**Hand-over after visit: flying-school chain, 450-class trainer**

The customer runs flying schools and sells to its pupils. It wants a radio-controlled electric helicopter with collective pitch, delivered on removable training gear and without main blades. Its current trainers tip over and cost too much to mend. Volume is 5,000 a year.

**What it must take**
- The schools' main blades: 4.5 mm root, M3 bolt, 304 mm from bolt to tip, 22 g each, balance point 150 mm from the bolt. They turn at up to 2,600 rpm.
- The schools' packs: 11.1 V, 1,800 mAh, 150 g, up to 105 x 35 x 25 mm, XT30 plug.
- Six-channel 2.4 GHz transmitters that can mix channels. The radio link must meet EN 300 328.

**Targets**
- Fits a case 760 x 380 mm in plan, blades off and training gear on.
- At most 750 g with pack and training gear, without blades.
- At least 6 minutes' hover on a pack.
- At least 9 degrees of collective pitch each way, so that pupils don't outgrow it.
- The nose holds its heading without constant correction.
- If the motor stops in the air, the pilot can still land and steer.
- The training gear touches the ground at least 120 mm out on each side of the mast, and comes off in a few minutes.
- Survives a flat drop of 300 mm onto grass.
- Whatever a learner bends or breaks in the landing gear, rotor head or tail can be changed at the field with hand tools.
- Used on damp grass and in sports halls, 5 to 35 °C.

**Cost:** works cost of 140 euros, without transmitter, pack and blades.

**Our means:** a mid-sized maker of model goods, with plastics processing, machining, sheet and tube work, printing and assembly. Outside suppliers cover castings, forgings, sintered parts, springs, gears, composites, circuit boards, heat treatment and finishing.

The designer's answer:

## What the blades and the pack ask

With blades and training gear I allow 700 g, or 6.9 N. The blade bolt lies 36 mm from the mast, so the disc is 680 mm across.

- **Hover:** ideal power is 6.9^1.5 / √(2 x 1.2 x 0.363) = 19 W. Small blades need several times that. I take 75 W, or 0.30 N m at 2,400 rpm, to be tested.
- **Blade pull:** 0.022 kg x 0.186 m x (272 rad/s)² = about 300 N on each grip.
- **Landing:** a 300 mm drop brings 6.9 N x 0.3 m = 2 J.

## Layout: four choices

| Question | Chosen | Rejected, and why |
|---|---|---|
| Steadying the main rotor | Flybar with paddles, 330 mm across | Electronic stabilising on three axes: more sensors to buy and set up on each machine |
| Tail drive | Toothed belt inside the boom | A tail motor: 20 g at 415 mm calls for the pack 20 x 415 / 150 = 55 mm further forward. A shaft: two bevel pairs, which a tail strike can strip |
| Moving the swashplate | Three servos, linked to it 120 degrees apart and mixed by the transmitter | One servo for each function: collective then has 3.8 N, not 11.4 N |
| Training stance | Carbon-rod cross with four balls, tied under the skids | Wide skids: 120 mm out, the lever from the frame foot grows from 39 to 99 mm, and pupils keep the mass for good |

The tail shaft stands 415.5 mm behind the mast. That leaves 415.5 - 340 - 69 = 6.5 mm between the two discs in plan. The pack lies far forward on a tray that slopes 18 degrees, with the speed controller under it, to bring the balance to the mast.

## Drive that coasts and still steers

The motor's 10-tooth pinion turns a 140-tooth gear, 14:1. A one-way roller clutch joins that gear to the mast. The tail drive gear is bolted to the mast itself, below the clutch, so the coasting main rotor still turns the tail. Driven from the main gear, the tail would stop with the motor.

The tail runs 4.4 times as fast, up to 11,440 rpm. Both pulleys have 12 teeth. The belt's corners then pass 4.5 mm from the boom's axis, in a bore of 5.06 mm radius; with 14 teeth they would touch.

| Axis | Needs | Has |
|---|---|---|
| Main rotor | 0.30 N m, plus 0.01 x 4.4 for the tail (estimates) | 0.45 N m at 14 A, 0.78 at 25 A |
| Tail thrust | 0.30 / 0.4155 = 0.7 N in hover; 1.9 N at peak torque | 28 degrees of pitch each way; thrust to be tested |
| Swashplate lift | Blade control load, to be measured | 3 x 0.04 / 0.0105 = 11 N working, 34 N stalled |

At peak torque the M2 mast bolts carry 0.78 / 0.005 = 156 N on each shear plane, about 87 MPa at the thread core.

## Head: pitch, paddles and blade pull

The 3 mm spindle floats in rubber rings. Each grip has two radial bearings and a thrust bearing, held by an M2 screw: 300 N / 2.07 mm² = 145 MPa.

Mixing levers add swashplate travel to flybar teeter. A lift of 4.2 mm becomes 4.2 x 12 / 22 = 2.3 mm at a 13 mm pitch arm, or 10 degrees. The washout passes swashplate tilt to the paddles and cancels lift.

A servo arm gives 10.5 x sin 45° = 7.4 mm. Full lift and the full 12 degree tilt together would need 8.6 mm. At full collective the tilt therefore drops to about 9 degrees. I accept that; longer arms would cost servo force.

A lock nut and a drop of thread lock hold each paddle on the flybar's thread, and hand tools undo both. Paddles bonded on in a jig would keep a bent flybar from being changed at the field. The thread is 13 mm long: 10 in the paddle, 1.6 in the nut and 1.4 to back it off. The flybar weight therefore stops 3 mm short of the paddle. The nut's grip at 2,600 rpm is to be tested.

## Frame: where the cost aim bites

Flat plates with spacers need little tooling, but also separate bearing blocks, servo mounts and shelves. At 5,000 a year and 140 euros, two moulded halves win. They carry half of every bearing seat, boss and shelf, and close on the mid-plane. Moulding asks for even 1.6 mm walls, draft, and housings cored from outside. 

| Pieces | Material | Process |
|---|---|---|
| Frame halves, tray, guide, tail grips, bellcrank | PA6-GF30 | Moulded |
| Struts, links, fins, paddles, tail blades | PA6 | Moulded; it bends before it breaks |
| Large gears, pulleys | Acetal | Moulded |
| Canopy halves, windscreen | PETG | Vacuum formed and routed: cheap tools for big, thin shells |
| Hub, grips, levers, tail case | 6061-T6 | Milled, anodised: close bearing seats |
| Swashplate rings | 6061-T6 | Turned, anodised; the outer ring also milled |
| Mast, spindle, shafts | Stainless 420 | Turned, hardened, ground |
| Clutch sleeve | 100Cr6 | Turned, 60 HRC, ground for the rollers |
| Boom, skids | 6063-T6 tube | Sawn, or bent; anodised |
| Control rods | Stainless 304 wire | Cut, threads rolled |
| Pinion | Brass | Turned and hobbed |

Motor, servos, gyro, speed controller, bearings, clutch, belt, ball studs, carbon rods and standard screws are bought.

## Training cross

Four 3 mm carbon rods carry 40 mm balls 217 mm from the hub's centre. If the rods carry all the weight, a rear ball takes about 1.9 N on a lever of 126 mm from its skid tie: 236 N mm / 2.65 mm³ = 89 MPa. Rods of 2 mm would see 300 MPa and, at 130 GPa, bow about 40 mm, 12 outside the tie and the rest from their bend inside it. The hub has only 14 mm to sink, so it would rest on the ground. At 3 mm the rods are (3 / 2)⁴ = 5 times as stiff: they bow 8 mm, and the hub hangs about 6 mm up, for 6 g more. A hard landing still comes down on the hub before the skids.

## Leads past gears and belt

Most servo leads run in clips outside the left frame half, whose wall parts them from the belt. Power, motor and servo plugs are keyed. A gyro on the rear deck steers the tail servo. There is no fuse, since a blown one would drop the machine; the controller cuts the motor on excess current, heat or low voltage.

## Assembly and service

1. Fit the front servo to the left frame half. Lay the countershaft, mast bearings and swashplate guide in it, then close the right.
2. Add tray and landing gear. Slide the gears in from the side and lower the mast through them.
3. Fit motor, side servos, gyro and receiver. Slots in the frame set the gear mesh.
4. Thread the belt through the boom, and slide the boom back to tension it before clamping.
5. Fit the tail, swashplate, washout and head; snap on the links. Set the paddles level with the flybar arms and tighten their lock nuts.
6. Strap in the pack, push on the canopy and tie on the cross.

## Check against the brief

| Target | Verdict |
|---|---|
| Case 760 x 380 mm | Met: about 686 x 336 mm, over training gear and tail blades |
| 750 g | Met by estimate: 656 g |
| Blades | Fit met: 4.6 mm gap, 3.1 mm hole; the 300 N pull is to be tested |
| Packs | Met: the tray takes 105 x 35 x 25 mm; XT30 |
| 6 minutes | To be tested: 0.344 / (14 x 0.93 x 0.0025) = 10.6 A, so 8 minutes on 80 % of the pack |
| 9 degrees collective | Met: 10 degrees each way |
| Holds heading | To be tested |
| Landing with motor stopped | Layout provides it; to be tested in flight |
| 120 mm stance | Met: 131 mm at the rear balls, 148 mm at the front ones; the rods bow 8 mm of the 14 that the hub can sink |
| Training gear comes off | Met: cut four ties |
| 300 mm drop | To be tested; cross hub and rods are the weak spots. Their share of the 2 J is to be worked out first, and the hub's 1.8 mm wall or the rods thickened if they can't take it |
| Field repair | Met, but for the tail shaft: skids, struts, tail blades and paddles unscrew, and a bent flybar then slides out; so do spindle and mast once their links are unsnapped and their screws and bolts undone, and the boom once its clamps are slack, its screw in the tail case is out and the belt is off the front pulley. A bent tail shaft needs the 1 mm pin driven out of its pulley, which is to be tried with field tools; the grip of the paddles' lock nuts at 2,600 rpm is to be tested. The training cross, its rods glued in, is changed whole |
| Damp grass, 5 to 35 °C | To be tested; exposed metal is mostly stainless or anodised |
| Six-channel transmitters | Channels met: six outputs, for three swashplate servos, throttle, tail and gyro gain. Which 2.4 GHz protocol the receiver must speak is to be asked of the buyer |
| EN 300 328 | To be tested, once the receiver board has its radio and processor, which aren't in the model yet |
| 140 euros | Not costed; parts, tools and labour must be summed before release. Moulded frame and formed canopy serve it; the milled head works against it |

design.py (build123d, millimetres) builds the pieces and their assembly, and ends with product, the parts list, where each made piece names the folder of its shop programs. Its other words: bodies: what moves as one, the first standing still; joins: how the copies of a body hold; joints: a tree, each at 0 in the pose drawn; loops: pins that close a linkage; couples: gears, screws, belts and cables; cables: drawn only; order: each copy with the way it comes from, and how far; show: about six seconds of the product at work; yearly: how many are made in a year; spec: the ratings, loads, sizes and flows of such a product; drives: what moves each axis; balances: it walks, flies, swims or balances. Part 1 of 4:

FILE: design.py
"""Belt-driven 450-size helicopter with a flybar head and collective pitch, on its training cross, main blades off."""
import functools
import math

from build123d import *


# ---- Main heights and places: x forward, y to the left, the mast on x = y = 0
SKID_Z, BOOM_Z, SERVO_Z, SWASH_Z, WASHOUT_Z, SPINDLE_Z, FLYBAR_Z = 15, 122, 136.5, 168, 188, 213, 233
HEAD_TURN, TAIL_TURN = -8, -5
DRAFT, SLIP, SHAFT_PLAY = 0.7, 0.03, 0.01  # degrees; the play of a sliding or bonded seat; how far a shaft is ground under its bearings
LEAD_IN = 0.3  # the chamfer at the mouth of a seat

# ---- Standard parts
MAST_BEARING, SHAFT_BEARING, PIVOT_BEARING = (5, 10, 4), (3, 6, 2.5), (2, 5, 1.5)  # bore, outside, width: MR105ZZ, MR63ZZ, and the open 682
SLIDER_BEARING, SWASH_BEARING, THRUST_BEARING, CLUTCH = (4, 7, 2.5), (15, 21, 4), (3, 6, 2.8), (6, 10, 8)  # MR74, 6702, F3-6M, HF0608-R
TAIL_FLANGE_D, TAIL_FLANGE_T = 7.2, 0.6  # MF63: the tail shaft's bearings bear on the cheeks from inside
CENTRE_BALL, CENTRE_RACE_D, CENTRE_RACE_W = 8.5, 11, 5  # spherical bearing of the swashplate
BALL_D, STUD_RISE, STUD_THREAD, LONG_THREAD = 4.2, 2.8, 2.5, 4  # link ball on an M2 stud; the long one goes into plastics
EYE_R, EYE_T, EYE_SEAT, EYE_MOUTH, LINK_END = 3.1, 2, 2.11, 4, 12  # the eye that snaps on it by stretching 5 %, and a rod end's length
WIRE_D, WIRE_THREAD, WIRE_THREAD_L, WIRE_SHORT = 1.4, 1.6, 8, 6  # a rod stops WIRE_SHORT from each ball
LARGE_TAP, LARGE_PILOT, LARGE_CLEAR = 2.2, 1.7, 2.3  # screws for plastics
SMALL_TAP, SMALL_PILOT, SMALL_CLEAR = 1.7, 1.3, 1.8
M2_CLEAR, M2_PILOT = 2.2, 1.7  # a stud forms its own thread in the pilot
SHAFT_SPACER, PIVOT_SPACER = (4.2, 3.1), (3.2, 2.1)  # outside and bore: they bear on a bearing's inner ring only
SERVO_L, SERVO_W, SERVO_EARS, SERVO_EAR_T, SERVO_PITCH, SERVO_AXIS = 22.8, 12, 32.3, 2.5, 27.8, 6.1  # 8 g micro servo
SERVO_DOWN, SERVO_UP, SERVO_COLLAR, HORN_LOW, HORN_TOP, HORN_R, TAIL_HORN_R = 13.5, 4.5, 7.5, 9.7, 11.7, 10.5, 8
SPLINE_D, SPLINE_TOP, HORN_WEB = 4.8, 10.4, 0.6
SERVO_MID = SERVO_AXIS - SERVO_L / 2
SERVO_HOLES = (SERVO_MID - SERVO_PITCH / 2, SERVO_MID + SERVO_PITCH / 2)

# ---- Drive
MAIN_MODULE, MAIN_TEETH, PINION_TEETH, PINION_SHIFT = 0.5, 140, 10, 0.3
TAIL_MODULE, TAIL_GEAR_TEETH, COUNTER_TEETH, BACKLASH = 0.6, 110, 25, 0.08
BELT_PITCH, BELT_TEETH, BELT_W, PULLEY_TEETH, BELT_LAND, BELT_BACK = 2, 387, 3, 12, 0.25, 0.38
MAIN_RIM, TAIL_GEAR_RIM = 32.4, 30.4  # inner radius of the toothed rims
MOTOR_X = MAIN_MODULE * (MAIN_TEETH + PINION_TEETH) / 2
COUNTER_X = -TAIL_MODULE * (TAIL_GEAR_TEETH + COUNTER_TEETH) / 2
BELT_SPAN = BELT_PITCH * (BELT_TEETH - PULLEY_TEETH) / 2
TAIL_X = COUNTER_X - BELT_SPAN
PULLEY_R = BELT_PITCH * PULLEY_TEETH / (2 * math.pi)
PULLEY_HALF, PULLEY_FACE, PULLEY_PIN, PULLEY_SPIGOT, FLANGE_D, FLANGE_T = 5, 1.8, 3.6, 5.2, 10, 0.8
MAST_D, MAST_FOOT, MAST_TOP, FOOT_BOLT_Z, HEAD_BOLT_Z = 5, 90.5, 208.7, 93.5, 205.8
MAST_BEARING_Z, COUNTER_BEARING_Z = (113, 144.5), (91, 114.5)
MAIN_GEAR_Z, MAIN_GEAR_W, TAIL_GEAR_Z, TAIL_GEAR_W, CLUTCH_Z = 105.8, 5.5, 99.5, 4, 103.5
GEAR_HUB_D, GEAR_HUB_FLAT = 10, 4.5
CLUTCH_SEAT, GEAR_JOURNAL, GEAR_PLAY = CLUTCH[1] - 0.09, 1.2, 0.1  # the main gear freewheels on a plain journal at each end of its clutch
COUNTER_GEAR_W, COUNTER_PIN_Z, CROSS_PIN, PIN_HOLE = 4.6, 95.9, 1, 1.02
SHAFT_D, COUNTERSHAFT_Z = 3, (90.5, 127)
COLLAR_D, COLLAR_NOSE, COLLAR_H = 9, 1.6, 5.8  # it fits inside the swashplate
MOTOR_D, MOTOR_L, MOTOR_SHAFT, MOTOR_HOLES, MOTOR_Z = 28, 30, 2.5, 16, 115
MOUNT_L, MOUNT_T, MOUNT_SCREWS, MOUNT_THREAD, MOUNT_VENTS = 27, 4, 10, 5.2, 8.5
PINION_Z, PINION_W, PINION_BORE = 102.5, 7, MOTOR_SHAFT - 0.02

# ---- Frame
FRAME_Y, FRAME_WALL, FRAME_TOP, FRAME_FOOT_Z, FOOT_T, FOOT_Y = 14, 1.6, 153.5, 56, 2, 21
FRAME_IN = FRAME_Y - FRAME_WALL
DECK_Z, DECK_X = 133.5, (-94.5, -66)
TRAY_X, TRAY_Z, TRAY_SLOPE, TRAY_W, TRAY_T, TRAY_SCREWS, TRAY_SCREW_DROP, TRAY_PILOT = 51, 97.5, 18, 34, 1.6, (10, 42), 5, 5.6
TRAY_LIP, TRAY_L, TRAY_RIB = 106, 108, 2.5  # for packs up to 105 x 35 x 25, which slide along it to trim the balance
BOOM_CLAMP_X, BOOM_CLAMP_W, BOOM_SCREW_RISE = (-89, -70), 4.4, 8
LEAD_CLIPS = ((-32, 121, 0), (-53, 117, 90), (-61.5, 117, 90), (25, 66, 0), (-59, 88, 90))  # x, z and the leads' slope, outside the left frame
LEAD_CLIP_BORE, LEAD_CLIP_WALL = 4, 0.8
GUIDE_SCREWS, GUIDE_FOOT_T = ((-27.5, 146.5), (-35.5, 146.5)), 4
TIE_SCREWS = ((-8.5, 147), (8.5, 147), (-9.2, 116.5), (9.2, 116.5), (-47.5, 115.8), (-47.5, 92.2), (-31, 56), (47.5, 64))
CLAMP_SCREWS = tuple((x, BOOM_Z + way * BOOM_SCREW_RISE) for x in BOOM_CLAMP_X for way in (1, -1))
SIDE_SERVO_X, FRONT_SERVO_X = -25.5, 7  # the front servo's link keeps 2.9 from the motor's bell
BRACE_FOOT, BRACE_PAD = (-50, 62), 1.6
RECEIVER_SHELF, FLOOR_SHELF = (-55.5, -36, 65.5), (-3, 33, 71)  # from x, to x, top
SHELF_TONGUE_X, SHELF_TONGUE_Y = -80, 10  # the shelf runs on under the receiver, behind the walls
GUIDE_X, GUIDE_T, GUIDE_TOP, GUIDE_SLOT = -22.5, 4, 192, (156, 189)

# ---- Landing gear
SKID_Y, SKID_D, SKID_WALL, SKID_REAR, SKID_BEND_X, SKID_BEND_R, SKID_BEND, SKID_NOSE = 60, 5.5, 0.5, -67, 88, 25, 20, 19
STRUT_X, STRUT_RAKE, STRUT_T, STRUT_EYE_D, STRUT_EYE_L, SKID_SCREW_L = (-36, 71.5), 9.5, 3.2, 8.2, 13, 10
STRUT_PILOT = 5.1
STRUT_ROWS = [(0, 54.2, 9), (11, 54.2, 9), (22, 54, 9.5), (30, 51, 10), (37.5, 44, 9.5), (45, 35, 8.5), (51.5, 26.5, 7.3), (58.4, 16.8, 6.2)]  # y, z, width
FOOT_X = tuple(x - STRUT_RAKE for x in STRUT_X)

# ---- Canopy: stations along x, each (x, half width, belly, ridge, fullness above, fullness below)
CANOPY_ROWS = [
    (-88, 28, 96, 167, 3.0, 3.0), (-58, 33, 81, 171, 3.0, 3.0), (-28, 37.5, 64, 171, 3.0, 3.0), (2, 39.5, 51, 168, 2.9, 3.0),
    (32, 39.5, 42, 163, 2.6, 3.0), (62, 38, 39, 155.5, 2.3, 3.0), (92, 35.5, 40, 145, 2.1, 3.0), (122, 30.5, 44, 130.5, 2.1, 2.9),
    (148, 24.5, 51, 113.5, 2.1, 2.7), (166, 18.5, 59, 99.5, 2.1, 2.4), (178, 12.5, 66, 89.5, 2, 2.1), (185, 8, 71, 84, 2, 2), (189, 2.5, 75, 80, 2, 2)]
CANOPY_WALL, SCREEN_WALL, SCREEN_GLUE, SCREEN_LAP = 0.8, 0.8, 0.2, 3
RIDGE_LEAN = 0.12  # the halves meet in a slight ridge, which is their draft
CANOPY_TRIM = [(-85, 137, 2), (-83, 123, 6), (-23, 100, 120), (31, 80, 200), (61, 69, 22), (73, 54, 10), (80, 30), (200, 30), (200, 175), (36, 175),
               (30, 160, 6), (-17, 159, 14), (-27, 168, 5), (-53, 154, 60)]  # seen from the side: x, z, corner radius
SCREEN_TRIM = [(72, 165), (24, 115, 14), (101, 104, 400), (162, 92, 300), (195, 85), (195, 165)]
SEAM_STRIP_W, CANOPY_GLUE = 12, 0.1  # strips are bonded over the seam from inside
BELLY_STRIP = [(172, 50), (172, 66), (160, 59.4, 80), (146, 53.4, 120), (122, 46.9, 150), (96, 43.3, 100)]  # its end and its inner face
RIDGE_STRIP = [(37, 170), (37, 158.8), (51, 155.4, 150), (65, 151.2), (69, 170)]
GROMMET_X, GROMMET_Y, GROMMET_Z, GROMMET_HOLE, GROMMET_D, GROMMET_LIP, POST_D, POST_THREAD = -21.5, 32.5, 149.5, 5, 7.5, 1.2, 3, 5.2

# ---- Swashplate and washout; the head's x runs along the flybar, its y along the spindle
SWASH_R, SWASH_LINKS, SWASH_LIFT, SWASH_TILT = 21, (0, 240, 120), 4.2, 12
INNER_R, OUTER_RING_R, HORN_IN, HORN_W, RING_TOP, RING_LOW = 12.5, 12.5, 15.4, 4.8, -4, -9
HORN_OUT, INNER_BODY_R, RING_THREAD = SWASH_R - STUD_RISE, INNER_R - STUD_RISE, 3.1
HORN_CHIN = -2  # the horns' undersides slope up to the studs' flanges, clear of the servo links at full tilt
PHASE_PIN_Y, PHASE_PIN_L, GUIDE_PIN_L, PIN_SEAT = 5.4, 20, 12, 2 + SLIP
BASE_W, BASE_L, BASE_H, WASHOUT_PIVOT_Y = 9.6, 15.6, 7, 3.2
LEVER_T, LEVER_W, LEVER_BOSS, LEVER_NOSE = 2.5, 4.6, 7.6, 6.4  # mixing levers and washout arms
PIVOT_RIB, LEVER_BORE = 0.5, 4.3  # each turns on two bearings, with a rib and a shim between them
PIVOT_PAIR = 2 * PIVOT_BEARING[2] + PIVOT_RIB
WASHOUT_IN, WASHOUT_THREAD, CAGE_R = 5.4, 3.3, 14
WASHOUT_MID, WASHOUT_FORK, WASHOUT_FORK_DEPTH, WASHOUT_PIN = WASHOUT_IN + LEVER_T / 2, 6, 4.2, 2
WASHOUT_PIN_HOLE, WASHOUT_FORK_GAP, PHASE_PIN_HOLE = WASHOUT_PIN + 0.02, LEVER_T + 0.1, 2.05  # these fits keep the swashplate in phase with the head

# ---- Head
HUB_T, HUB_TOP_T, HUB_FOOT, HUB_BORE_END, HUB_BARREL_D, HUB_BARREL_END, HUB_NECK, HUB_CHEEK, HUB_WINDOW, HUB_TOP = 9.6, 7, -13, -3.6, 9, 9.5, 4.2, 6.5, 3.5, 29.5
WINDOW_H = 11.2  # its floor and roof stop the seesaw at 17 degrees
FLYBAR_RISE = FLYBAR_Z - SPINDLE_Z
DAMPER_SEAT, DAMPER_CORD = 6.5, 2
BUTTON_D, BUTTON_H, BUTTON_STUD, BUTTON_RELIEF, BUTTON_THREAD = 15, 5.5, 4.2, 0.9, 4.3
GRIP_START, GRIP_D, GRIP_L, GRIP_BOLT, GRIP_FORK, GRIP_FLAT, PITCH_ARM = 16, 10.5, 25, 20, 10, 4.6, 13
BLADE_GAP, BLADE_BOLT = 4.6, 3  # for 450-size blades: 4.5 root, M3 bolt
# In each grip, from the hub outward: a bearing, a rib, the thrust bearing, a spacer and a second bearing
GRIP_RIB, TAIL_RIB, RIB_BORE, GRIP_SPACER, SPINDLE_THREAD = 1.6, 1, 4.8, (4.8, 3.1, 0.5), 5.7
GRIP_STACK = 2 * SHAFT_BEARING[2] + THRUST_BEARING[2] + GRIP_SPACER[2]
SPINDLE_HALF = GRIP_START + GRIP_RIB + GRIP_STACK
SEESAW_L, SEESAW_W, SEESAW_H, LEVER_PIVOT, LEVER_LONG, LEVER_SHORT, LEVER_IN = 21, 6.6, 7, 7.5, 22, 12, 6.8
PIVOT_HEAD_D, PIVOT_HEAD_H, PIVOT_RELIEF, PIVOT_PITCH, PIVOT_KEY = 4.6, 1, 0.8, 0.35, 1.5  # the seesaw's pivot screws, M3 fine, flush in the hub's cheeks
FLYBAR_D, FLYBAR_ARM_X, FLYBAR_ARM_T, FLYBAR_BOSS, CAGE_ROD_D, CAGE_THREADS, ARM_THREAD, ARM_VENTS = 2, 19.5, 4, 7.6, 3.8, (4.8, 3.2), 5, ((5.5, 2.5), (9.2, 2))
PADDLE_X, PADDLE_L, PADDLE_CHORD, PADDLE_NOSE, PADDLE_T, PADDLE_THREAD = 110, 55, 38, 11, 3.8, 10
WEIGHT_D, WEIGHT_L, WEIGHT_SCREW, NUT_ROOM = 5.8, 10, 6, 3  # between weight and paddle lies a lock nut, with room to back it off
LOOP_W, LOOP_BAR, LOOP_T, LOOP_CENTRES = 12.4, 1.9, 2.4, ((0, 11.7), (0, 25.8))

# ---- Tail, about the tail shaft
BOOM_D, BOOM_WALL, BOOM_FRONT = 11.112, 0.5, -64  # 7/16 inch tube
BOOM_SLOT_W, BOOM_SLOT_L, BOOM_HOLE = 2.4, 12, 2.1  # for a key in the frame and a screw in the tail case, which keep the tail shaft level
CASE_Y, CASE_R, CASE_SLOT, CASE_THROAT, CASE_SOCKET, CASE_END = 7.5, 7.2, PULLEY_HALF + TAIL_FLANGE_T, 11.5, 13.5, 24
CASE_LUG, CASE_LUG_T = 17, 3.6
CASE_POST, CASE_PINCH, CASE_SLIT, CASE_PINCH_Y = (7.5, 7.4), (19.5, 9), 1.7, -4
CASE_PEG_X, CASE_PEG_Y, SPOT_FACE = 19.5, -7.2, 4.2
TAIL_HUB_Y, TAIL_SHAFT_Y = -36.5, (-41, 8)
TAIL_FLAT_L, TAIL_FLAT = 3.2, 1.1  # the flat that the hub's set screw stands in, and its distance from the axis
TAIL_HUB_D, TAIL_HUB_HALF, TAIL_GRIP_D, TAIL_BOLT, TAIL_TIP, TAIL_FORK, TAIL_CHEEK = 7, 3.1, 8.6, 19, 69, 14.2, 4.2
TAIL_CHORD, TAIL_BLADE_T, TAIL_BLADE_GAP, TAIL_GRIP_START, TAIL_ARM, TAIL_ARM_Z, TAIL_ARM_T = 17, 2.5, 2.6, 3.5, 8.3, 6.5, 4.1
TAIL_HUB_END, TAIL_MOUTH, TAIL_MOUTH_Z = TAIL_GRIP_START + TAIL_RIB + GRIP_STACK, 6.3, TAIL_BOLT + 4  # the bearings go in between the cheeks
TAIL_LINK_Z, TAIL_LINK_HOLE = TAIL_ARM_Z - STUD_RISE, SMALL_TAP + 0.05
SLIDER_Y, YOKE_Y, YOKE_T, YOKE_W, RING_BOSS = -16, -23.8, 3.6, 3.8, 7.8
RING_RIB, RING_BORE, SLIDER_SPACER, FLARE_D, FLARE_T = 0.8, 5.8, (5, 4.1), 4.8, 0.4
RING_HALF, YOKE_FACE = SLIDER_BEARING[2] + RING_RIB / 2, TAIL_LINK_Z - EYE_T / 2 - 0.1
CRANK_SHORT, CRANK_LONG, CRANK_T, CRANK_DROP, CRANK_BUSH, CRANK_BOSS = 14, 20, 2.4, 1.7, 6.7, 4.1
CRANK_BORE, CRANK_BALL_BORE = 3.5, BALL_D + 0.04  # for the bush and for the slider's ball
CRANK_Z = -RING_BOSS - STUD_RISE
FIN_Y, FIN_T, FIN_WEB, FIN_RIM = 9.5, 1.8, 1.1, 1.8  # both fins are a thin web in a raised rim
VERTICAL_FIN = [(-1, 35, 1), (16, 34, 20), (33, 14, 60), (41.5, 0, 4), (14, -50, 300), (-6, -83, 30), (-33, -90, 1), (-22, -80, 20), (-3, -28, 200), (3.5, 0, 60), (3.5, 29, 12)]
STABILISER_X, STABILISER_Z, STABILISER_SCREW = -283, 8, 8.6
FIN_CLAMP_TOP, FIN_CLAMP_PILOT = STABILISER_Z + FIN_WEB - FIN_T - 0.5, 5.5
STABILISER = [(-16, 0, 30), (-20, -36, 20), (-31, -48, 1), (-5, -49, 12), (24, 0, 8), (-5, 49, 12), (-31, 48, 1), (-20, 36, 20)]
CLIP_T, CLIP_WALL, CLIP_SLIT, CLIP_SCREW_Z = 4.4, 1.5, 1.2, -9.5  # boom clamps and guides
BRACE_D, BRACE_HEAD_Y, BRACE_HEAD_Z, BRACE_EYE_T, BRACE_SOCKET = 2.5, 7.5, -11.5, 2, (5, 12)
TAIL_SERVO = (-106.8, -7.5, 96.5)
ROD_GUIDE_X, ROD_GUIDE_DROP = (-208, -330), 17.2

# ---- Electrics
TAPE_T, GYRO_X, GYRO_W, GYRO_H = 1, -81, 26, 12.5
GYRO_SOCKET = (-6, GYRO_W / 2 - 6, 5)  # the floor of the socket for the tail servo
SEAM = 0.3  # the groove where two covers of a case meet
RECEIVER_X, RECEIVER_L, RECEIVER_W, RECEIVER_WALL, RECEIVER_RECESS, RECEIVER_TRAY_H, RECEIVER_H = -62, 48, 21.6, 1.2, 2, 5.8, 11.5
BOARD_L, BOARD_W, BOARD_T, BOARD_Z, BOARD_HOLES = 45, 18.6, 1.2, 3.4, ((-19.5, 0), (19.5, 0))
HEADER_X, HEADER_PITCH, HEADER_BASE, HEADER_PIN, CHANNELS, PLUG_H = 5, 2.54, 2.54, 0.64, 6, 14  # servo plugs, three pins at 2.54
AERIAL_AT, AERIAL_D, AERIAL_L = (-19, 6), 0.9, 31  # a quarter wave at 2.4 GHz
HEADER_Y = [HEADER_PITCH * (k - (CHANNELS - 1) / 2) for k in range(CHANNELS)]
CONTROLLER, CONTROLLER_REAR, BATTERY, STRAP_AT = (45, 22, 8), 58, (100, 34, 22), 72  # the controller hangs under the tray, for the balance
MOTOR_PLUG, MOTOR_POLES, MOTOR_PLUG_IN = (9, 13, 5), 3.5, 4  # MR30: its size, its poles' distance, and how deep it enters
POWER_PLUG, POWER_POLES, POWER_PLUG_AT = (10, 10.2, 5.2), 5, STRAP_AT - 6  # XT30: each half, and its poles' distance

# ---- Training cross: the rods bow under the helicopter's weight
CROSS_X, CROSS_ANGLES, CROSS_ROD_D, CROSS_HUB_D, CROSS_HUB_LOW, CROSS_HUB_TOP, CROSS_RIBS = 22, (-43, 43, 143, -143), 3, 33, -6, 12.5, 20
CROSS_HUB_SEAT, CROSS_BUSH_D, CROSS_ROD_START = 16.4, 5, 3.5
TIE_INSET = 5  # a rod is tied to a skid where it lies so far inside it
CROSS_Z = SKID_Z - (SKID_D + CROSS_ROD_D) / 2
TRAINING_BALL, BALL_REACH, ROD_KNEE, ROD_BOW_R, SLEEVE_D, SLEEVE_LONG, SLEEVE_SHORT, SLEEVE_GRIP = 40, 217, 125, 400, 4.2, 18, 7, 0.2
ROD_RISE = math.degrees(math.atan2(TRAINING_BALL / 2 - CROSS_Z, BALL_REACH - ROD_KNEE))

X, Y, Z = Vector(1, 0, 0), Vector(0, 1, 0), Vector(0, 0, 1)
CUT, KEEP = Mode.SUBTRACT, Mode.INTERSECT


# ======== Sketches and features
def outline(corners):
    """A face through corners (a, b) or (a, b, radius)."""
    points, spans, edges = [Vector(c[0], c[1]) for c in corners], [], []
    for k, (corner, here) in enumerate(zip(corners, points)):
        radius = corner[2] if len(corner) > 2 else 0
        back, ahead = (points[k - 1] - here).normalized(), (points[(k + 1) % len(points)] - here).normalized()
        half = math.radians(back.get_angle(ahead)) / 2
        reach, rise = radius / math.tan(half), radius / math.sin(half) - radius
        spans.append((here + back * reach, here + (back + ahead).normalized() * rise, here + ahead * reach) if radius else (here,))
    for span, following in zip(spans, spans[1:] + spans[:1]):
        if len(span) == 3:
            edges.append(Edge.make_three_point_arc(*span))
        if (following[0] - span[-1]).length > 1e-6:
            edges.append(Edge.make_line(span[-1], following[0]))
    return Face(Wire(edges))


def oblong(a0, a1, b0, b1, radius=0):
    return outline([(a0, b0, radius), (a1, b0, radius), (a1, b1, radius), (a0, b1, radius)])


def both_sides(half):
    """Corners mirrored about a = 0."""
    return half + [(-c[0], *c[1:]) for c in half[::-1] if c[0]]


def disc(a, b, d):
    return Face(Wire.make_circle(d / 2, Plane((a, b, 0))))


def lozenge(start, end, d_start, d_end=None):
    """Two circles and their common tangents."""
    p, q, r, s = Vector(*start), Vector(*end), d_start / 2, (d_end or d_start) / 2
    way = (q - p).normalized()
    left, right = (way.rotate(Axis.Z, side * math.degrees(math.acos((r - s) / (q - p).length))) for side in (1, -1))
    return Face(Wire([Edge.make_three_point_arc(p + left * r, p - way * r, p + right * r), Edge.make_line(p + right * r, q + right * s),
                      Edge.make_three_point_arc(q + right * s, q + way * s, q + left * s), Edge.make_line(q + left * s, p + left * r)]))


def aerofoil(nose, chord, thick, edge=0.6):
    """A symmetric section from a = -nose, with a blunt trailing edge."""
    stations = [(0, 0), (0.03, 0.47), (0.1, 0.78), (0.28, 1), (0.6, 0.76), (1, edge / thick)]
    upper, lower = ([Vector(chord * f - nose, side * thick / 2 * h) for f, h in stations] for side in (1, -1))
    return Face(Wire([Edge.make_spline(upper), Edge.make_line(upper[-1], lower[-1]), Edge.make_spline(lower)]))


def involute_gear(module, teeth, shift=0):
    """20 degree teeth, the first on +a."""
    pressure, pitch = math.radians(20), module * teeth / 2
    base, root, tip = pitch * math.cos(pressure), pitch + module * (shift - 1.25), pitch + module * (shift + 1)
    unrolled = lambda angle: math.tan(angle) - angle
    half_at_base = (module * (math.pi / 2 + 2 * shift * math.tan(pressure)) - BACKLASH) / (2 * pitch) + unrolled(pressure)
    start, edges = max(base, root), []

    def point(tooth, side, r):
        angle = 2 * math.pi * tooth / teeth + side * (half_at_base - unrolled(math.acos(min(base / r, 1))))
        return Vector(r * math.cos(angle), r * math.sin(angle))
    for k in range(teeth):
        edges += [Edge.make_three_point_arc(*(point(k, side, r) for r in (start, (start + tip) / 2, tip))) for side in (-1, 1)]
        edges += [Edge.make_line(point(k, -1, tip), point(k, 1, tip)), Edge.make_line(point(k, 1, root), point(k + 1, -1, root))]
        edges += [Edge.make_line(point(k, side, root), point(k, side, start)) for side in (-1, 1) if start > root]
    return Face(Wire(edges))


def several(things):
    return things if isinstance(things, list) else [things]


def slab(faces, axis, start, end, mode=Mode.ADD, taper=0):
    """Extrudes a face, or a list of them, from start to end along x, y or z; their a and b are the two other axes, in order."""
    way, plane = {"x": (X, Plane.YZ), "y": (Y, Plane.XZ), "z": (Z, Plane.XY)}[axis]
    placed = [Pos(way * start) * plane.location * face for face in several(faces)]
    extrude([face if face.normal_at().dot(way) * (end - start) > 0 else -face for face in placed], abs(end - start), taper=taper, mode=mode)


def peg(at, along, d, length, mode=Mode.ADD, taper=0):
    """A round boss that stands on a point, or on each of a list of them."""
    planes, narrow = [Plane(point, z_dir=along) for point in several(at)], d / 2 - length * math.tan(math.radians(taper))
    add([Solid.make_cone(d / 2, narrow, length, plane) if taper else Solid.make_cylinder(d / 2, length, plane) for plane in planes], mode=mode)


def hole(at, along, d, depth):
    peg(at, along, d, depth, CUT)


def lead_in(at, along, d):
    peg(at, along, d + 2 * LEAD_IN, LEAD_IN + 0.1, CUT, taper=45)


def seat(at, along, d, depth):
    """A bore with a lead-in."""
    hole(at, along, d, depth)
    lead_in(at, along, d)


def shrunk(face, by):
    return Face(face.outer_wire().offset_2d(-by))


def seam(plan, z):
    slab(plan - shrunk(plan, SEAM), "z", z - SEAM / 2, z + SEAM / 2, CUT)


def spun(profile, mode=Mode.ADD):
    """Revolves corners (radius, z) about z."""
    revolve(Plane.XZ.location * outline(profile), Axis.Z, mode=mode)


def tube_profile(bore, outside, start, end, edge=0):
    r = outside / 2
    return [(bore / 2, start), *([(r - edge, start), (r, start + edge), (r, end - edge), (r - edge, end)] if edge else [(r, start), (r, end)]), (bore / 2, end)]


def spacer(outside, bore, length):
    with BuildPart() as ring:
        spun(tube_profile(bore, outside, 0, length))
    return ring.part


def ball_eye(at, along):
    """An eye with a spherical seat, which snaps on a link ball."""
    peg(Vector(at) - along * (EYE_T / 2), along, 2 * EYE_R, EYE_T)
    add(Solid.make_sphere(EYE_SEAT, Plane(at, z_dir=along)), mode=CUT)
    hole(Vector(at) - along * (EYE_T / 2), along, EYE_MOUTH, EYE_T)


def radial(degrees):
    return X.rotate(Axis.Z, degrees)


def on_tray(along, above):
    """x and z of a point given along the battery tray and above it."""
    point = (Pos(TRAY_X, 0, TRAY_Z) * Rot(0, TRAY_SLOPE, 0) * Pos(along, 0, above)).position
    return point.X, point.Z


# ---- Ball centres, and the link lengths between them
SWASH_BALLS = [radial(angle) * SWASH_R + Z * SWASH_Z for angle in SWASH_LINKS]
SERVO_PLACES = [Plane((FRONT_SERVO_X, FRAME_Y + SERVO_EAR_T, SERVO_Z), X, -Y).location, Plane((SIDE_SERVO_X, -FRAME_Y, SERVO_Z), X, -Y).location,
                Plane((SIDE_SERVO_X, FRAME_Y, SERVO_Z), X, Y).location, Plane(TAIL_SERVO, X, Y).location]  # front, right, left, tail
HORN_PLACES = [*SERVO_PLACES[:3], SERVO_PLACES[3] * Rot(0, 0, -90)]
HORN_STUDS = [HORN_PLACES[0] * Pos(HORN_R, 0, HORN_TOP), *[place * Pos(HORN_R, 0, HORN_LOW) * Rot(180, 0, 0) for place in HORN_PLACES[1:3]],
              HORN_PLACES[3] * Pos(TAIL_HORN_R, 0, HORN_TOP)]
HORN_BALLS = [(place * Pos(0, 0, STUD_RISE)).position for place in HORN_STUDS]
LONG_ROD = (Vector(-INNER_R, 0, SWASH_Z), Vector(LEVER_PIVOT - LEVER_LONG, STUD_RISE - LEVER_IN, FLYBAR_Z))
SHORT_LINK = (Vector(LEVER_PIVOT + LEVER_SHORT, -LEVER_IN - LEVER_T - STUD_RISE, FLYBAR_Z), Vector(PITCH_ARM, STUD_RISE - GRIP_START, SPINDLE_Z))
LOOP_LINK = (Vector(0, -CAGE_R, FLYBAR_Z), Vector(WASHOUT_IN - STUD_RISE, -CAGE_R, WASHOUT_Z))
CRANK_BALL = Vector(TAIL_X + CRANK_SHORT, SLIDER_Y + CRANK_LONG, BOOM_Z + CRANK_Z - CRANK_DROP - STUD_RISE)
PUSHROD = (HORN_BALLS[3], CRANK_BALL)
BRACE = (Vector(BRACE_FOOT[0], FRAME_Y + BRACE_PAD + BRACE_EYE_T / 2, BRACE_FOOT[1]), Vector(STABILISER_X, BRACE_HEAD_Y + BRACE_EYE_T / 2, BOOM_Z + BRACE_HEAD_Z))
BRACE_SPLAY = (BRACE[1] - BRACE[0]).get_angle(Y) - 90


def span(ends):
    return (ends[1] - ends[0]).length


SERVO_ROD_L = round(span((HORN_BALLS[0], SWASH_BALLS[0])) - 2 * WIRE_SHORT)
LONG_ROD_L, PUSHROD_L = (round(span(ends) - 2 * WIRE_SHORT) for ends in (LONG_ROD, PUSHROD))
BRACE_L = math.floor(span(BRACE) - 2 * BRACE_SOCKET[0])


# ======== Frame
FRAME_OUTLINE = [(DECK_X[0], DECK_Z), (-64, DECK_Z, 4), (-51, 150, 4), (GROMMET_X - 6, 150, 3), (GROMMET_X - 2.5, FRAME_TOP, 3), (GROMMET_X + 2.5, FRAME_TOP, 3), (GROMMET_X + 6, 150, 3),
                 (22, 150, 3), (22, 117, 2), (30, 117, 1), (32, 114.6, 1), (43, 114.6, 1), (45, 117, 1), (53, 117, 2), (53, 107, 6), on_tray(-0.3, -TRAY_T), on_tray(50, -TRAY_T), (*on_tray(47, -11), 3),
                 (74, 66, 10), (69, FRAME_FOOT_Z), (50, FRAME_FOOT_Z, 8), (14, 61.5, 40), (-4, 66, 20), (-18, 65.5, 8), (-25, 60, 6), (-28, 52, 3), (-37.5, 51.5, 2), (-39.5, FRAME_FOOT_Z), (-53, FRAME_FOOT_Z, 2),
                 (-56, 70.5, 15), (-73, 87, 3), (-70, 92, 2), (-80, 106, 8), (-86, 110.5, 3), (DECK_X[0], 110.5, 2)]
GEAR_WINDOW = [(-69, 108.5, 2), (-62, 97, 4), (-49, 95.5, 10), (-24, 95.5, 3), (-24, 67.5, 2), (-12, 72, 12), (36, 72, 6), (42.5, 78, 6), (42.5, 110, 2), (12, 110, 1),
               (10, MAST_BEARING_Z[0], 1), (-8, MAST_BEARING_Z[0], 1), (-10, 110, 1), (-50, 110, 10)]
PANEL_SLOTS = ([(-48.5, 79, 1), (-47, 75, 1.5), (-34, 75, 1.5), (-34.5, 79, 1.5)], [(-50.5, 71.5, 1), (-47, 67, 2), (-34, 67, 1.5), (-34.5, 71.5, 1.5)])
NOSE_WINDOW = [(52, 86, 2), (52, 66, 2), (67, 68, 4), (82, 76, 1.5)]
LEAD_WINDOW = (-62, -51, 124, 131)
FRAME_RIBS = (((-27, 60), (-26.5, 93)), ((-16, 68), (12, 66.5)), ((47.5, 70), (47.5, 107)))
FRAME_SCREWS = TIE_SCREWS + GUIDE_SCREWS + CLAMP_SCREWS
TRAY_HOLES = [on_tray(along, -TRAY_SCREW_DROP) for along in TRAY_SCREWS]
SHELF_Z = (RECEIVER_SHELF[2] - FRAME_WALL, RECEIVER_SHELF[2])
MOUNT_SCREW_X, MOUNT_SCREW_Z = (MOTOR_X - MOUNT_SCREWS, MOTOR_X + MOUNT_SCREWS), MOTOR_Z - MOUNT_T / 2


def bearing_pocket(x, z, bearing, lower_lip=True):
    """Half a seat about z on the split line, with a lip above and below."""
    bore, outside, width = bearing
    r, lip = outside / 2, (bore + 2 * outside) / 6
    below = [(lip, -3), (lip, 0), (r, 0)] if lower_lip else [(r, -3)]
    revolve(Plane.XZ.location * Pos(x, z) * outline([(0, -3), *below, (r, width), (lip, width), (lip, width + 3), (0, width + 3)]), Axis((x, 0, 0), Z), mode=CUT)


def servo_window(x):
    middle, half_l, half_w = x + SERVO_MID, SERVO_L / 2 + 0.25, SERVO_W / 2 + 0.25
    return oblong(middle - half_l, middle + half_l, SERVO_Z - half_w, SERVO_Z + half_w)


def frame_half(screw_hole, servo_xs):
    """A side wall with half of every boss, shelf and bearing seat, as it lies on the right."""
    inside, outside = -FRAME_IN, -FRAME_Y
    at = lambda y, places: [(x, y, z) for x, z in places]
    servo_screws = [(x + dx, SERVO_Z) for x in servo_xs for dx in SERVO_HOLES]
    housings = [(z - below, z + MAST_BEARING[2] + 1.4) for z, below in zip(MAST_BEARING_Z, (0, 1.2))]
    mount_slots = [lozenge((x - 0.4, MOUNT_SCREW_Z), (x + 0.4, MOUNT_SCREW_Z), M2_CLEAR) for x in MOUNT_SCREW_X]  # they set the mesh of the pinion
    with BuildPart() as half:
        slab(outline(FRAME_OUTLINE), "y", outside, inside)
        # stiffening ribs, and feet for the struts, slotted so that the mould needs no slide
        slab([lozenge(start, end, 1.4) for start, end in FRAME_RIBS], "y", outside, outside - 1.2)
        slab([oblong(x - 4.5, x + 4.5, FRAME_FOOT_Z, FRAME_FOOT_Z + FOOT_T) for x in FOOT_X], "y", outside, -FOOT_Y - 3, taper=0.5)
        slab([lozenge((x, -FOOT_Y), (x, -FOOT_Y - 6), LARGE_CLEAR, LARGE_CLEAR + 0.2) for x in FOOT_X], "z", FRAME_FOOT_Z - 1, FRAME_FOOT_Z + 4, CUT)
        peg(at(outside, [BRACE_FOOT]), -Y, 4.8, BRACE_PAD)
        peg(at(inside, servo_screws), Y, 3.8, 2)
        slab([outline(GEAR_WINDOW), *map(outline, PANEL_SLOTS), outline(NOSE_WINDOW), oblong(*LEAD_WINDOW, 2), *mount_slots, *map(servo_window, servo_xs)], "y", outside, inside + 2, CUT)
        # boom clamp and gyro deck; the clamp stays 0.6 open, so that its screws squeeze the boom
        slab([oblong(x - BOOM_CLAMP_W / 2, x + BOOM_CLAMP_W / 2, 111, DECK_Z - 1) for x in BOOM_CLAMP_X] + [oblong(*DECK_X, DECK_Z - FRAME_WALL, DECK_Z)], "y", inside, -0.3, taper=DRAFT)
        hole((DECK_X[0], 0, BOOM_Z), X, BOOM_D, BOOM_FRONT - DECK_X[0])
        lead_in([(x - BOOM_CLAMP_W / 2, 0, BOOM_Z) for x in BOOM_CLAMP_X], X, BOOM_D)
        # bearing housings and shelves; the housings are cored out from the outside
        slab([oblong(-7.6, 7.6, low, high) for low, high in housings] + [oblong(COUNTER_X - 5.5, COUNTER_X + 5, z - 1, z + SHAFT_BEARING[2] + 1) for z in COUNTER_BEARING_Z]
             + [oblong(x0, x1, top - FRAME_WALL, top) for x0, x1, top in (RECEIVER_SHELF, FLOOR_SHELF)], "y", inside, 0, taper=DRAFT)
        slab(oblong(RECEIVER_SHELF[0], RECEIVER_SHELF[1], *SHELF_Z), "y", outside, inside)
        slab(oblong(SHELF_TONGUE_X, RECEIVER_SHELF[0] + 1, *SHELF_Z), "y", -SHELF_TONGUE_Y, 0, taper=DRAFT)
        slab([oblong(-5.4, 5.4, low + 1.5, high - 1.5, 1) for low, high in housings] + [oblong(COUNTER_X - 3.5, COUNTER_X + 3.5, z + 0.5, z + 2, 0.5) for z in COUNTER_BEARING_Z],
             "y", outside, -7, CUT, taper=DRAFT)
        for z in MAST_BEARING_Z:
            bearing_pocket(0, z, MAST_BEARING, lower_lip=z > MAST_BEARING_Z[0])
        for z in COUNTER_BEARING_Z:
            bearing_pocket(COUNTER_X, z, SHAFT_BEARING)
        peg(at(inside, TIE_SCREWS), Y, 5, FRAME_IN, taper=DRAFT)
        peg(at(inside, GUIDE_SCREWS), Y, 5, FRAME_IN - GUIDE_FOOT_T / 2, taper=DRAFT)
        peg(at(inside, [BRACE_FOOT]), Y, 4.8, 3)
        peg(at(0, FRAME_SCREWS), -Y, screw_hole, FRAME_Y, CUT, taper=0.55)
        hole(at(outside, servo_screws), Y, SMALL_PILOT, 4)
        hole(at(outside - BRACE_PAD, [BRACE_FOOT]), Y, LARGE_PILOT, 6)
        hole(at(outside, [*TRAY_HOLES, (GROMMET_X, GROMMET_Z)]), Y, LARGE_CLEAR, FRAME_WALL)
    return half.part


def make_right_frame():
    with BuildPart() as frame:
        add(frame_half(LARGE_CLEAR + 0.3, [SIDE_SERVO_X]))
        hole((FRONT_SERVO_X, -FRAME_Y, SERVO_Z), Y, 6, FRAME_WALL)  # a driver reaches the front servo's horn screw
        key = BOOM_SLOT_W / 2 - 0.05
        slab(oblong(BOOM_CLAMP_X[1] - 1.6, BOOM_CLAMP_X[1] + 1.6, BOOM_Z - key, BOOM_Z + key, 0.8), "y", -BOOM_D / 2 - 0.2, BOOM_WALL - BOOM_D / 2)
    return frame.part


def make_left_frame():
    return mirror(frame_half(LARGE_PILOT + 0.1, [SIDE_SERVO_X, FRONT_SERVO_X]), Plane.XZ)


def make_battery_tray():
    half, nose = TRAY_W / 2, 10
    with BuildPart() as tray:
        slab(outline([(0, -half, 3), (TRAY_L - 14, -half, 10), (TRAY_L, -nose), (TRAY_L, nose), (TRAY_L - 14, half, 10), (0, half, 3)]), "z", -TRAY_T, 0)
        slab([oblong(x0, x1, -6.5, 6.5, 3) for x0, x1 in ((8, 32), (38, 56))], "z", -TRAY_T, 0, CUT)
        slab(oblong(TRAY_LIP, TRAY_L, -nose, nose), "z", 0, 3)
        for side in (-1, 1):
            slab(oblong(2, 50, side * (FRAME_IN - TRAY_T), side * FRAME_IN), "z", -TRAY_T, -8, taper=0.5)
            slab(oblong(49, 100, side * (CONTROLLER[1] / 2 + 0.2), side * FRAME_IN), "z", -TRAY_T, -TRAY_T - TRAY_RIB)
            for x in TRAY_SCREWS:
                slab(oblong(x - 2.3, x + 2.3, side * (FRAME_IN - TRAY_PILOT), side * (FRAME_IN - 1)), "z", -TRAY_T, -8, taper=0.5)
                hole((x, side * FRAME_IN, -TRAY_SCREW_DROP), -side * Y, LARGE_PILOT, TRAY_PILOT)
    return tray.part


def make_motor_mount():
    with BuildPart() as mount:
        slab(oblong(-MOUNT_L / 2, MOUNT_L / 2, -FRAME_IN, FRAME_IN, 1.5), "z", -MOUNT_T, 0)
        hole((0, 0, 0), -Z, 8, MOUNT_T)
        for side in (-1, 1):
            hole((0, side * MOTOR_HOLES / 2, 0), -Z, 3.2, MOUNT_T)
            hole((side * MOUNT_VENTS, 0, 0), -Z, 5, MOUNT_T)  # cooling air
            for way in (-1, 1):
                hole((way * MOUNT_SCREWS, side * FRAME_IN, -MOUNT_T / 2), -side * Y, 2, MOUNT_THREAD)
    return mount.part


def make_swash_guide():
    back, foot = GUIDE_X - GUIDE_T, GUIDE_SCREWS[0][1]
    with BuildPart() as guide:
        slab(outline(both_sides([(2, foot + 4.5), (3.4, foot + 7.5, 2), (3, GUIDE_TOP, 2.9)])), "x", back, GUIDE_X)
        slab(outline([(GUIDE_X, foot - 3, 1), (GUIDE_X, foot + 6), (back - 0.5, foot + 6), (-38.5, foot + 3, 2), (-38.5, foot - 3, 2)]), "y", -GUIDE_FOOT_T / 2, GUIDE_FOOT_T / 2)
        slab(lozenge((0, GUIDE_SLOT[0] + 1.1), (0, GUIDE_SLOT[1] - 1.1), 2.2), "x", back, GUIDE_X, CUT)
        for x, z in GUIDE_SCREWS:
            hole((x, -3, z), Y, LARGE_CLEAR, 6)
    return guide.part


POST_NECK = GROMMET_Y - FRAME_Y - CANOPY_WALL - GROMMET_LIP
POST_KNOB = GROMMET_Y - FRAME_Y + GROMMET_LIP


def make_canopy_post():
    with BuildPart() as post:
        spun([(0, 0), (2.3, 0), (2.3, POST_NECK), (POST_D / 2, POST_NECK), (POST_D / 2, POST_KNOB), (1.9, POST_KNOB), (1.9, POST_KNOB + 0.8), (1.1, POST_KNOB + 1.8), (0, POST_KNOB + 1.8)])
        hole((0, 0, 0), Z, 2, POST_THREAD)
    return post.part


# ======== Canopy
def canopy_stations(steps=3):
    """The rows with others between them, on a smooth curve, so that the loft doesn't bulge."""
    rows = [CANOPY_ROWS[0], *CANOPY_ROWS, CANOPY_ROWS[-1]]
    rows[0], rows[-1] = ([2 * a - b for a, b in zip(rows[end], rows[end + way])] for end, way in ((1, 1), (-2, -1)))
    blend = lambda p, q, r, s, t: q + t / 2 * (r - p + t * (2 * p - 5 * q + 4 * r - s + t * (3 * (q - r) + s - p)))
    return [[blend(*values, k / steps) for values in zip(*rows[i:i + 4])] for i in range(len(rows) - 3) for k in range(steps)] + [CANOPY_ROWS[-1]]


@functools.cache
def canopy_body(inset):
    """The right half of the canopy as a solid, inset from its outer face."""
    rows, sections = canopy_stations(2), []
    turns = [math.radians(a) for a in (0, 8, 20, 35, 50, 68, 90, 112, 130, 145, 160, 172, 180)]
    for k, (x, half, belly, ridge, above, below) in enumerate(rows):
        before, after = rows[max(k - 1, 0)], rows[min(k + 1, len(rows) - 1)]
        thinner = [inset * math.hypot(1, (after[i] - before[i]) / (after[0] - before[0])) for i in (1, 2, 3)]
        half, belly, ridge, points = half - thinner[0], belly + thinner[1], ridge - thinner[2], []
        for t in turns:
            full = above if t < math.pi / 2 else below
            reach = (abs(math.cos(t)) ** full + abs(math.sin(t)) ** full) ** (-1 / full)
            out, up = reach * math.sin(t), reach * math.cos(t)
            points.append(Vector(x - inset * (k == len(rows) - 1), -half * out, (belly + ridge) / 2 + (ridge - belly) / 2 * up * (1 - RIDGE_LEAN * out * (1 - out / 2))))
        sections.append(Wire([Edge.make_spline(points, parameters=turns), Edge.make_line(points[-1], points[0])]))
    return Solid.make_loft(sections)


@functools.cache
def dented_canopy(inset):
    """The same with the flat-bottomed dent that the grommet sits in."""
    return canopy_body(inset) - Solid.make_cone(4.5 + inset / 3, 13.5 + inset / 3, 7, Plane((GROMMET_X, inset - GROMMET_Y, GROMMET_Z), z_dir=-Y))


def window_outline():
    return shrunk(outline(SCREEN_TRIM), SCREEN_LAP)


@functools.cache
def make_right_canopy():
    with BuildPart() as canopy:
        add(dented_canopy(0))
        add(dented_canopy(CANOPY_WALL), mode=CUT)
        slab(outline(CANOPY_TRIM), "y", 5, -50, KEEP)
        slab(window_outline(), "y", 5, -50, CUT)
        hole((GROMMET_X, -GROMMET_Y - 1, GROMMET_Z), Y, GROMMET_HOLE, 4)
    return canopy.part


def make_left_canopy():
    return mirror(make_right_canopy(), Plane.XZ)


def make_windscreen():
    with BuildPart() as screen:
        add(canopy_body(-SCREEN_GLUE - SCREEN_WALL))
        add(canopy_body(-SCREEN_GLUE), mode=CUT)
        slab(outline(SCREEN_TRIM), "y", 5, -50, KEEP)
        mirror(about=Plane.XZ)
    return screen.part


def seam_strip(profile):
    """A strip that fits the inside of both halves of the canopy."""
    with BuildPart() as strip:
        slab(outline(profile), "y", 0, -SEAM_STRIP_W / 2, taper=DRAFT)
        add(canopy_body(CANOPY_WALL + CANOPY_GLUE), mode=KEEP)
        mirror(about=Plane.XZ)
    return strip.part


def make_ridge_strip():
    return seam_strip(RIDGE_STRIP)


def make_canopy_clip():
    """Bonded along the seam of the belly. Its fork slides over the front strut, so that the canopy can't swing on its grommets."""
    x, z, width = FOOT_X[1], *STRUT_ROWS[0][1:]
    jaw, throat = STRUT_T / 2 + 0.15, x + width / 2 + 1
    fork = [(throat + 2.4, z - 1.2, 2), (throat + 2.4, z + jaw + 2, 2), (x - 2, z + jaw + 2), (x - 2, z + jaw + 0.6), (x - 0.5, z + jaw), (throat, z + jaw, 0.6),
            (throat, z - jaw, 0.6), (x - 0.5, z - jaw), (x - 2, z - jaw - 0.6), (x - 2, z - jaw - 2), (throat + 1, z - jaw - 2, 2)]
    return seam_strip([(80.5, 41.5), (80.5, 37), (130, 37), *BELLY_STRIP, (82, 43.4, 3), *fork])


# ======== Landing gear
STRUT_H = FRAME_FOOT_Z - SKID_Z
STRUT_LEAN = -STRUT_RAKE / STRUT_H


def raked(x, y, z):
    return Vector(x + STRUT_LEAN * z, y, z)


def make_front_strut():
    """The origin lies between the eyes. Arch and eyes are crowned along the raked parting line."""
    path = [(-y, z - SKID_Z, w) for y, z, w in STRUT_ROWS[:0:-1]] + [(y, z - SKID_Z, w) for y, z, w in STRUT_ROWS]
    sections = []
    for k, (y, z, width) in enumerate(path):
        before, after = path[max(k - 1, 0)], path[min(k + 1, len(path) - 1)]
        out = Vector(0, before[1] - after[1], after[0] - before[0]).normalized() * (STRUT_T / 2)
        corners = [(0, 1), (0.5, 0.7), (0.5, -0.7), (0, -1), (-0.5, -0.7), (-0.5, 0.7)]
        sections.append(Wire.make_polygon([raked(a * width, y + b * out.Y, z + b * out.Z) for a, b in corners]))
    with BuildPart() as strut:
        add(Solid.make_loft(sections))
        for side in (-1, 1):
            rings = [Wire([Edge.make_spline([raked(x, side * SKID_Y + d / 2 * radial(a).X, d / 2 * radial(a).Y) for a in range(-90, 270, 30)], periodic=True)])
                     for x, d in ((-STRUT_EYE_L / 2, STRUT_EYE_D - 0.4), (0, STRUT_EYE_D), (STRUT_EYE_L / 2, STRUT_EYE_D - 0.4))]
            add(Solid.make_loft(rings, ruled=True))
            hole((-10, side * SKID_Y, 0), X, SKID_D + 0.1, 20)
            peg(raked(0, side * FOOT_Y, STRUT_H), -Z, 5, STRUT_PILOT + 1)
            hole(raked(0, side * FOOT_Y, STRUT_H), -Z, LARGE_PILOT, STRUT_PILOT)
    return strut.part


SKID_BOSS = SKID_SCREW_L - STRUT_EYE_D / 2 + 0.3


def make_rear_strut():
    """A screw passes through each eye and its skid, into a boss on the inner side."""
    with BuildPart() as strut:
        add(make_front_strut())
        for side in (-1, 1):
            peg((0, side * (SKID_Y - SKID_D / 2 - 0.1), 0), -side * Y, 3.8, SKID_BOSS - SKID_D / 2 - 0.1)
            hole((0, side * SKID_Y, 0), -side * Y, SMALL_PILOT, SKID_BOSS)
            hole((0, side * SKID_Y, 0), side * Y, SMALL_CLEAR, STRUT_EYE_D)
    return strut.part


SKID_STRAIGHT = SKID_BEND_X - SKID_REAR
SKID_TIP = Pos(SKID_STRAIGHT, 0, SKID_BEND_R) * Rot(0, -SKID_BEND, 0) * Pos(SKID_NOSE, 0, -SKID_BEND_R)


def make_skid():
    with BuildPart() as skid:
        with BuildLine(Plane.XZ):
            Line((0, 0), (SKID_STRAIGHT, 0))
            CenterArc((SKID_STRAIGHT, SKID_BEND_R), SKID_BEND_R, -90, SKID_BEND)
            PolarLine((SKID_TIP.position.X, SKID_TIP.position.Z), SKID_NOSE, SKID_BEND + 180)
        with BuildSketch(Plane.YZ):
            Circle(SKID_D / 2)
            Circle(SKID_D / 2 - SKID_WALL, mode=CUT)
        sweep()
        hole((STRUT_X[0] - SKID_REAR, -SKID_D, 0), Y, SMALL_CLEAR, 2 * SKID_D)
    return skid.part


def make_skid_cap():
    with BuildPart() as cap:
        spun([(0, 3), (SKID_D / 2, 3, 2.4), (SKID_D / 2, 0), (SKID_D / 2 - SKID_WALL - 0.03, 0), (SKID_D / 2 - SKID_WALL - 0.03, -2.7), (1.9, -3), (1.1, -3), (1, 0), (0, 0)])
    return cap.part

# ======== Training cross
def make_cross_hub(drilled=True):
    r, top, wall = CROSS_HUB_D / 2, CROSS_HUB_TOP, 1.8
    with BuildPart() as hub:
        spun([(0, top + 1), (4, top + 1, 0.8), (4.6, top), (r - 0.6, top - 3, 4), (r, CROSS_HUB_LOW), (0, CROSS_HUB_LOW)])
        ribs = [k * 360 / CROSS_RIBS for k in range(CROSS_RIBS)]
        peg([radial(a) * (r - 0.9) + Z * CROSS_HUB_LOW for a in ribs if min(radial(a).get_angle(radial(b)) for b in CROSS_ANGLES) > 15], Z, 3.8, 13, taper=3)
        spun([(0, top + 1 - wall), (4, top - wall), (r - wall - 0.6, top - 3 - wall, 2.2), (r - wall, CROSS_HUB_LOW), (0, CROSS_HUB_LOW)], CUT)
        spun([(4.2, -3), (5.8, -3), (6, top - 1.2), (4, top - 1.2)])  # holds the rods' ends
        for angle in CROSS_ANGLES if drilled else ():
            hole(radial(angle) * 10, radial(angle), CROSS_BUSH_D, 8)
            hole(radial(angle) * 3, radial(angle), CROSS_ROD_D + 0.1, 8)
    return hub.part


def make_cross_bush():
    bore, r = CROSS_ROD_D / 2 + 0.03, CROSS_BUSH_D / 2 - 0.03
    with BuildPart() as bush:
        spun([(bore, -2.5), (r - 0.08, -2.5), (r, -2.1), (r, 0), (3.4, 0), (3.4, 2, 0.5), (bore, 2)])
    return bush.part


def make_ball_sleeve():
    return spacer(SLEEVE_D, CROSS_ROD_D - SLEEVE_GRIP, SLEEVE_LONG)


def make_short_sleeve():
    return spacer(SLEEVE_D, CROSS_ROD_D - SLEEVE_GRIP, SLEEVE_SHORT)


# ======== Drive
def make_mast():
    with BuildPart() as mast:
        spun(tube_profile(0, MAST_D - SHAFT_PLAY, 0, MAST_TOP - MAST_FOOT, 0.4))
        for z in (FOOT_BOLT_Z, HEAD_BOLT_Z):
            hole((-MAST_D, 0, z - MAST_FOOT), X, 2.1, 2 * MAST_D)
    return mast.part


def make_mast_collar():
    with BuildPart() as collar:
        spun([((MAST_D + SLIP) / 2, 0), (3.2, 0), (3.2, COLLAR_NOSE), *tube_profile(MAST_D + SLIP, COLLAR_D, COLLAR_NOSE, COLLAR_H)[1:]])
        for way in (X, Y):
            hole((0, 0, (COLLAR_NOSE + COLLAR_H) / 2), way, 2, COLLAR_D)
    return collar.part


SLEEVE_FLANGE, SLEEVE_TOP = CLUTCH_Z + CLUTCH[2] + GEAR_PLAY - MAST_FOOT, MAST_BEARING_Z[0] - MAST_FOOT
SLEEVE_COLLAR_D, SLEEVE_COLLAR_TOP = CLUTCH_SEAT - GEAR_PLAY, SLEEVE_FLANGE + GEAR_JOURNAL - GEAR_PLAY


def make_clutch_sleeve():
    """The race of the rollers; its collar is the main gear's upper journal."""
    bore, race, collar, top = (MAST_D + SLIP) / 2, CLUTCH[0] / 2, SLEEVE_COLLAR_D / 2, SLEEVE_COLLAR_TOP
    with BuildPart() as sleeve:
        spun([(bore, 0), (2.8, 0), (race, 0.3), (race, SLEEVE_FLANGE), (collar, SLEEVE_FLANGE), (collar, top), (3.2, top), (3.2, SLEEVE_TOP), (bore, SLEEVE_TOP)])
        hole((-MAST_D, 0, FOOT_BOLT_Z - MAST_FOOT), X, 2.1, 2 * MAST_D)
    return sleeve.part


def spoked_web(rim, width, hub_d, holes, hole_d):
    """A thin web with lightening holes and ribs, about z = 0."""
    peg((0, 0, -0.7), Z, 2 * rim + 1, 1.4)
    hole([radial(360 * k / holes) * (rim + hub_d) / 2 - Z for k in range(holes)], Z, hole_d, 2)
    slab([lozenge((hub_d / 2 - 1, 0), (rim + 0.4, 0), 1.1).rotate(Axis.Z, 360 * (k + 0.5) / holes) for k in range(holes)], "z", 0.6 - width / 2, width / 2 - 0.6)


def toothed_rim(module, teeth, shift, width, inside):
    slab(Face(involute_gear(module, teeth, shift).outer_wire(), [Wire.make_circle(inside)]), "z", -width / 2, width / 2)


def make_main_gear():
    floor = CLUTCH_Z - MAIN_GEAR_Z
    low, top = floor - GEAR_JOURNAL, floor + CLUTCH[2] + GEAR_JOURNAL
    with BuildPart() as gear:
        spoked_web(MAIN_RIM, MAIN_GEAR_W, 14, 6, 14)
        spun([(0, low), (6.9, low), (7, 0), (6.85, top), (0, top)])
        seat((0, 0, top), -Z, CLUTCH_SEAT, top - floor)
        hole((0, 0, low), Z, CLUTCH[0] + GEAR_PLAY, GEAR_JOURNAL)
        toothed_rim(MAIN_MODULE, MAIN_TEETH, -PINION_SHIFT, MAIN_GEAR_W, MAIN_RIM)
    return gear.part


def make_tail_drive_gear():
    low, top, bolt = (z - TAIL_GEAR_Z for z in (MAST_FOOT, CLUTCH_Z - GEAR_JOURNAL - GEAR_PLAY, FOOT_BOLT_Z))
    with BuildPart() as gear:
        spoked_web(TAIL_GEAR_RIM, TAIL_GEAR_W, GEAR_HUB_D, 8, 11)
        spun([(0, low), (GEAR_HUB_D / 2 - 0.12, low), (GEAR_HUB_D / 2, 0), (GEAR_HUB_D / 2 - 0.1, top), (0, top)])
        hole((0, 0, low), Z, CLUTCH[0] + 0.04, top - low)
        for way in (X, -X):
            hole((0, 0, bolt), way, 2.1, GEAR_HUB_D)
            hole(way * GEAR_HUB_FLAT + Z * bolt, way, 5, 2)
        toothed_rim(TAIL_MODULE, TAIL_GEAR_TEETH, 0, TAIL_GEAR_W, TAIL_GEAR_RIM)
    return gear.part


def make_pinion():
    with BuildPart() as pinion:
        slab(involute_gear(MAIN_MODULE, PINION_TEETH, PINION_SHIFT), "z", 0, PINION_W)
        hole((0, 0, 0), Z, PINION_BORE, PINION_W)
    return pinion.part


COUNTER_MESH = (180 - HEAD_TURN * TAIL_GEAR_TEETH) / COUNTER_TEETH  # a gap faces the tooth of the tail drive gear


def make_counter_gear():
    half, foot = COUNTER_GEAR_W / 2, COUNTER_BEARING_Z[0] + SHAFT_BEARING[2] - TAIL_GEAR_Z
    with BuildPart() as gear:
        slab(involute_gear(TAIL_MODULE, COUNTER_TEETH).rotate(Axis.Z, COUNTER_MESH), "z", -half, half)
        spun([(0, foot), (2.35, foot), (2.35, foot + 1.1), (3.2, foot + 1.1), (3.25, -half), (0, -half)])
        spun([(3.2, half), (3.3, 0), (5, 0), (5.1, half)], CUT)
        hole((0, 0, foot), Z, SHAFT_D - 0.04, half - foot)
        hole((-4, 0, COUNTER_PIN_Z - TAIL_GEAR_Z), X, PIN_HOLE, 8)
    return gear.part


COUNTERSHAFT_PINS, TAIL_SHAFT_PINS = [z - COUNTERSHAFT_Z[0] for z in (COUNTER_PIN_Z, BOOM_Z + PULLEY_PIN)], [PULLEY_PIN - TAIL_SHAFT_Y[0]]


def cross_drilled_shaft(start, end, pins):
    with BuildPart() as shaft:
        spun(tube_profile(0, SHAFT_D - SHAFT_PLAY, 0, end - start, 0.3))
        for z in pins:
            hole((-SHAFT_D, 0, z), X, CROSS_PIN, 2 * SHAFT_D)
    return shaft.part


def make_countershaft():
    return cross_drilled_shaft(*COUNTERSHAFT_Z, COUNTERSHAFT_PINS)


TAIL_FLAT_AT = TAIL_HUB_Y - TAIL_SHAFT_Y[0]


def make_tail_shaft():
    with BuildPart() as shaft:
        add(cross_drilled_shaft(*TAIL_SHAFT_Y, TAIL_SHAFT_PINS))
        slab(oblong(-SHAFT_D, SHAFT_D, TAIL_FLAT_AT - TAIL_FLAT_L / 2, TAIL_FLAT_AT + TAIL_FLAT_L / 2), "y", TAIL_FLAT, SHAFT_D, CUT)
    return shaft.part


def make_counter_spacer():
    return spacer(*SHAFT_SPACER, COUNTER_BEARING_Z[1] - TAIL_GEAR_Z - COUNTER_GEAR_W / 2)
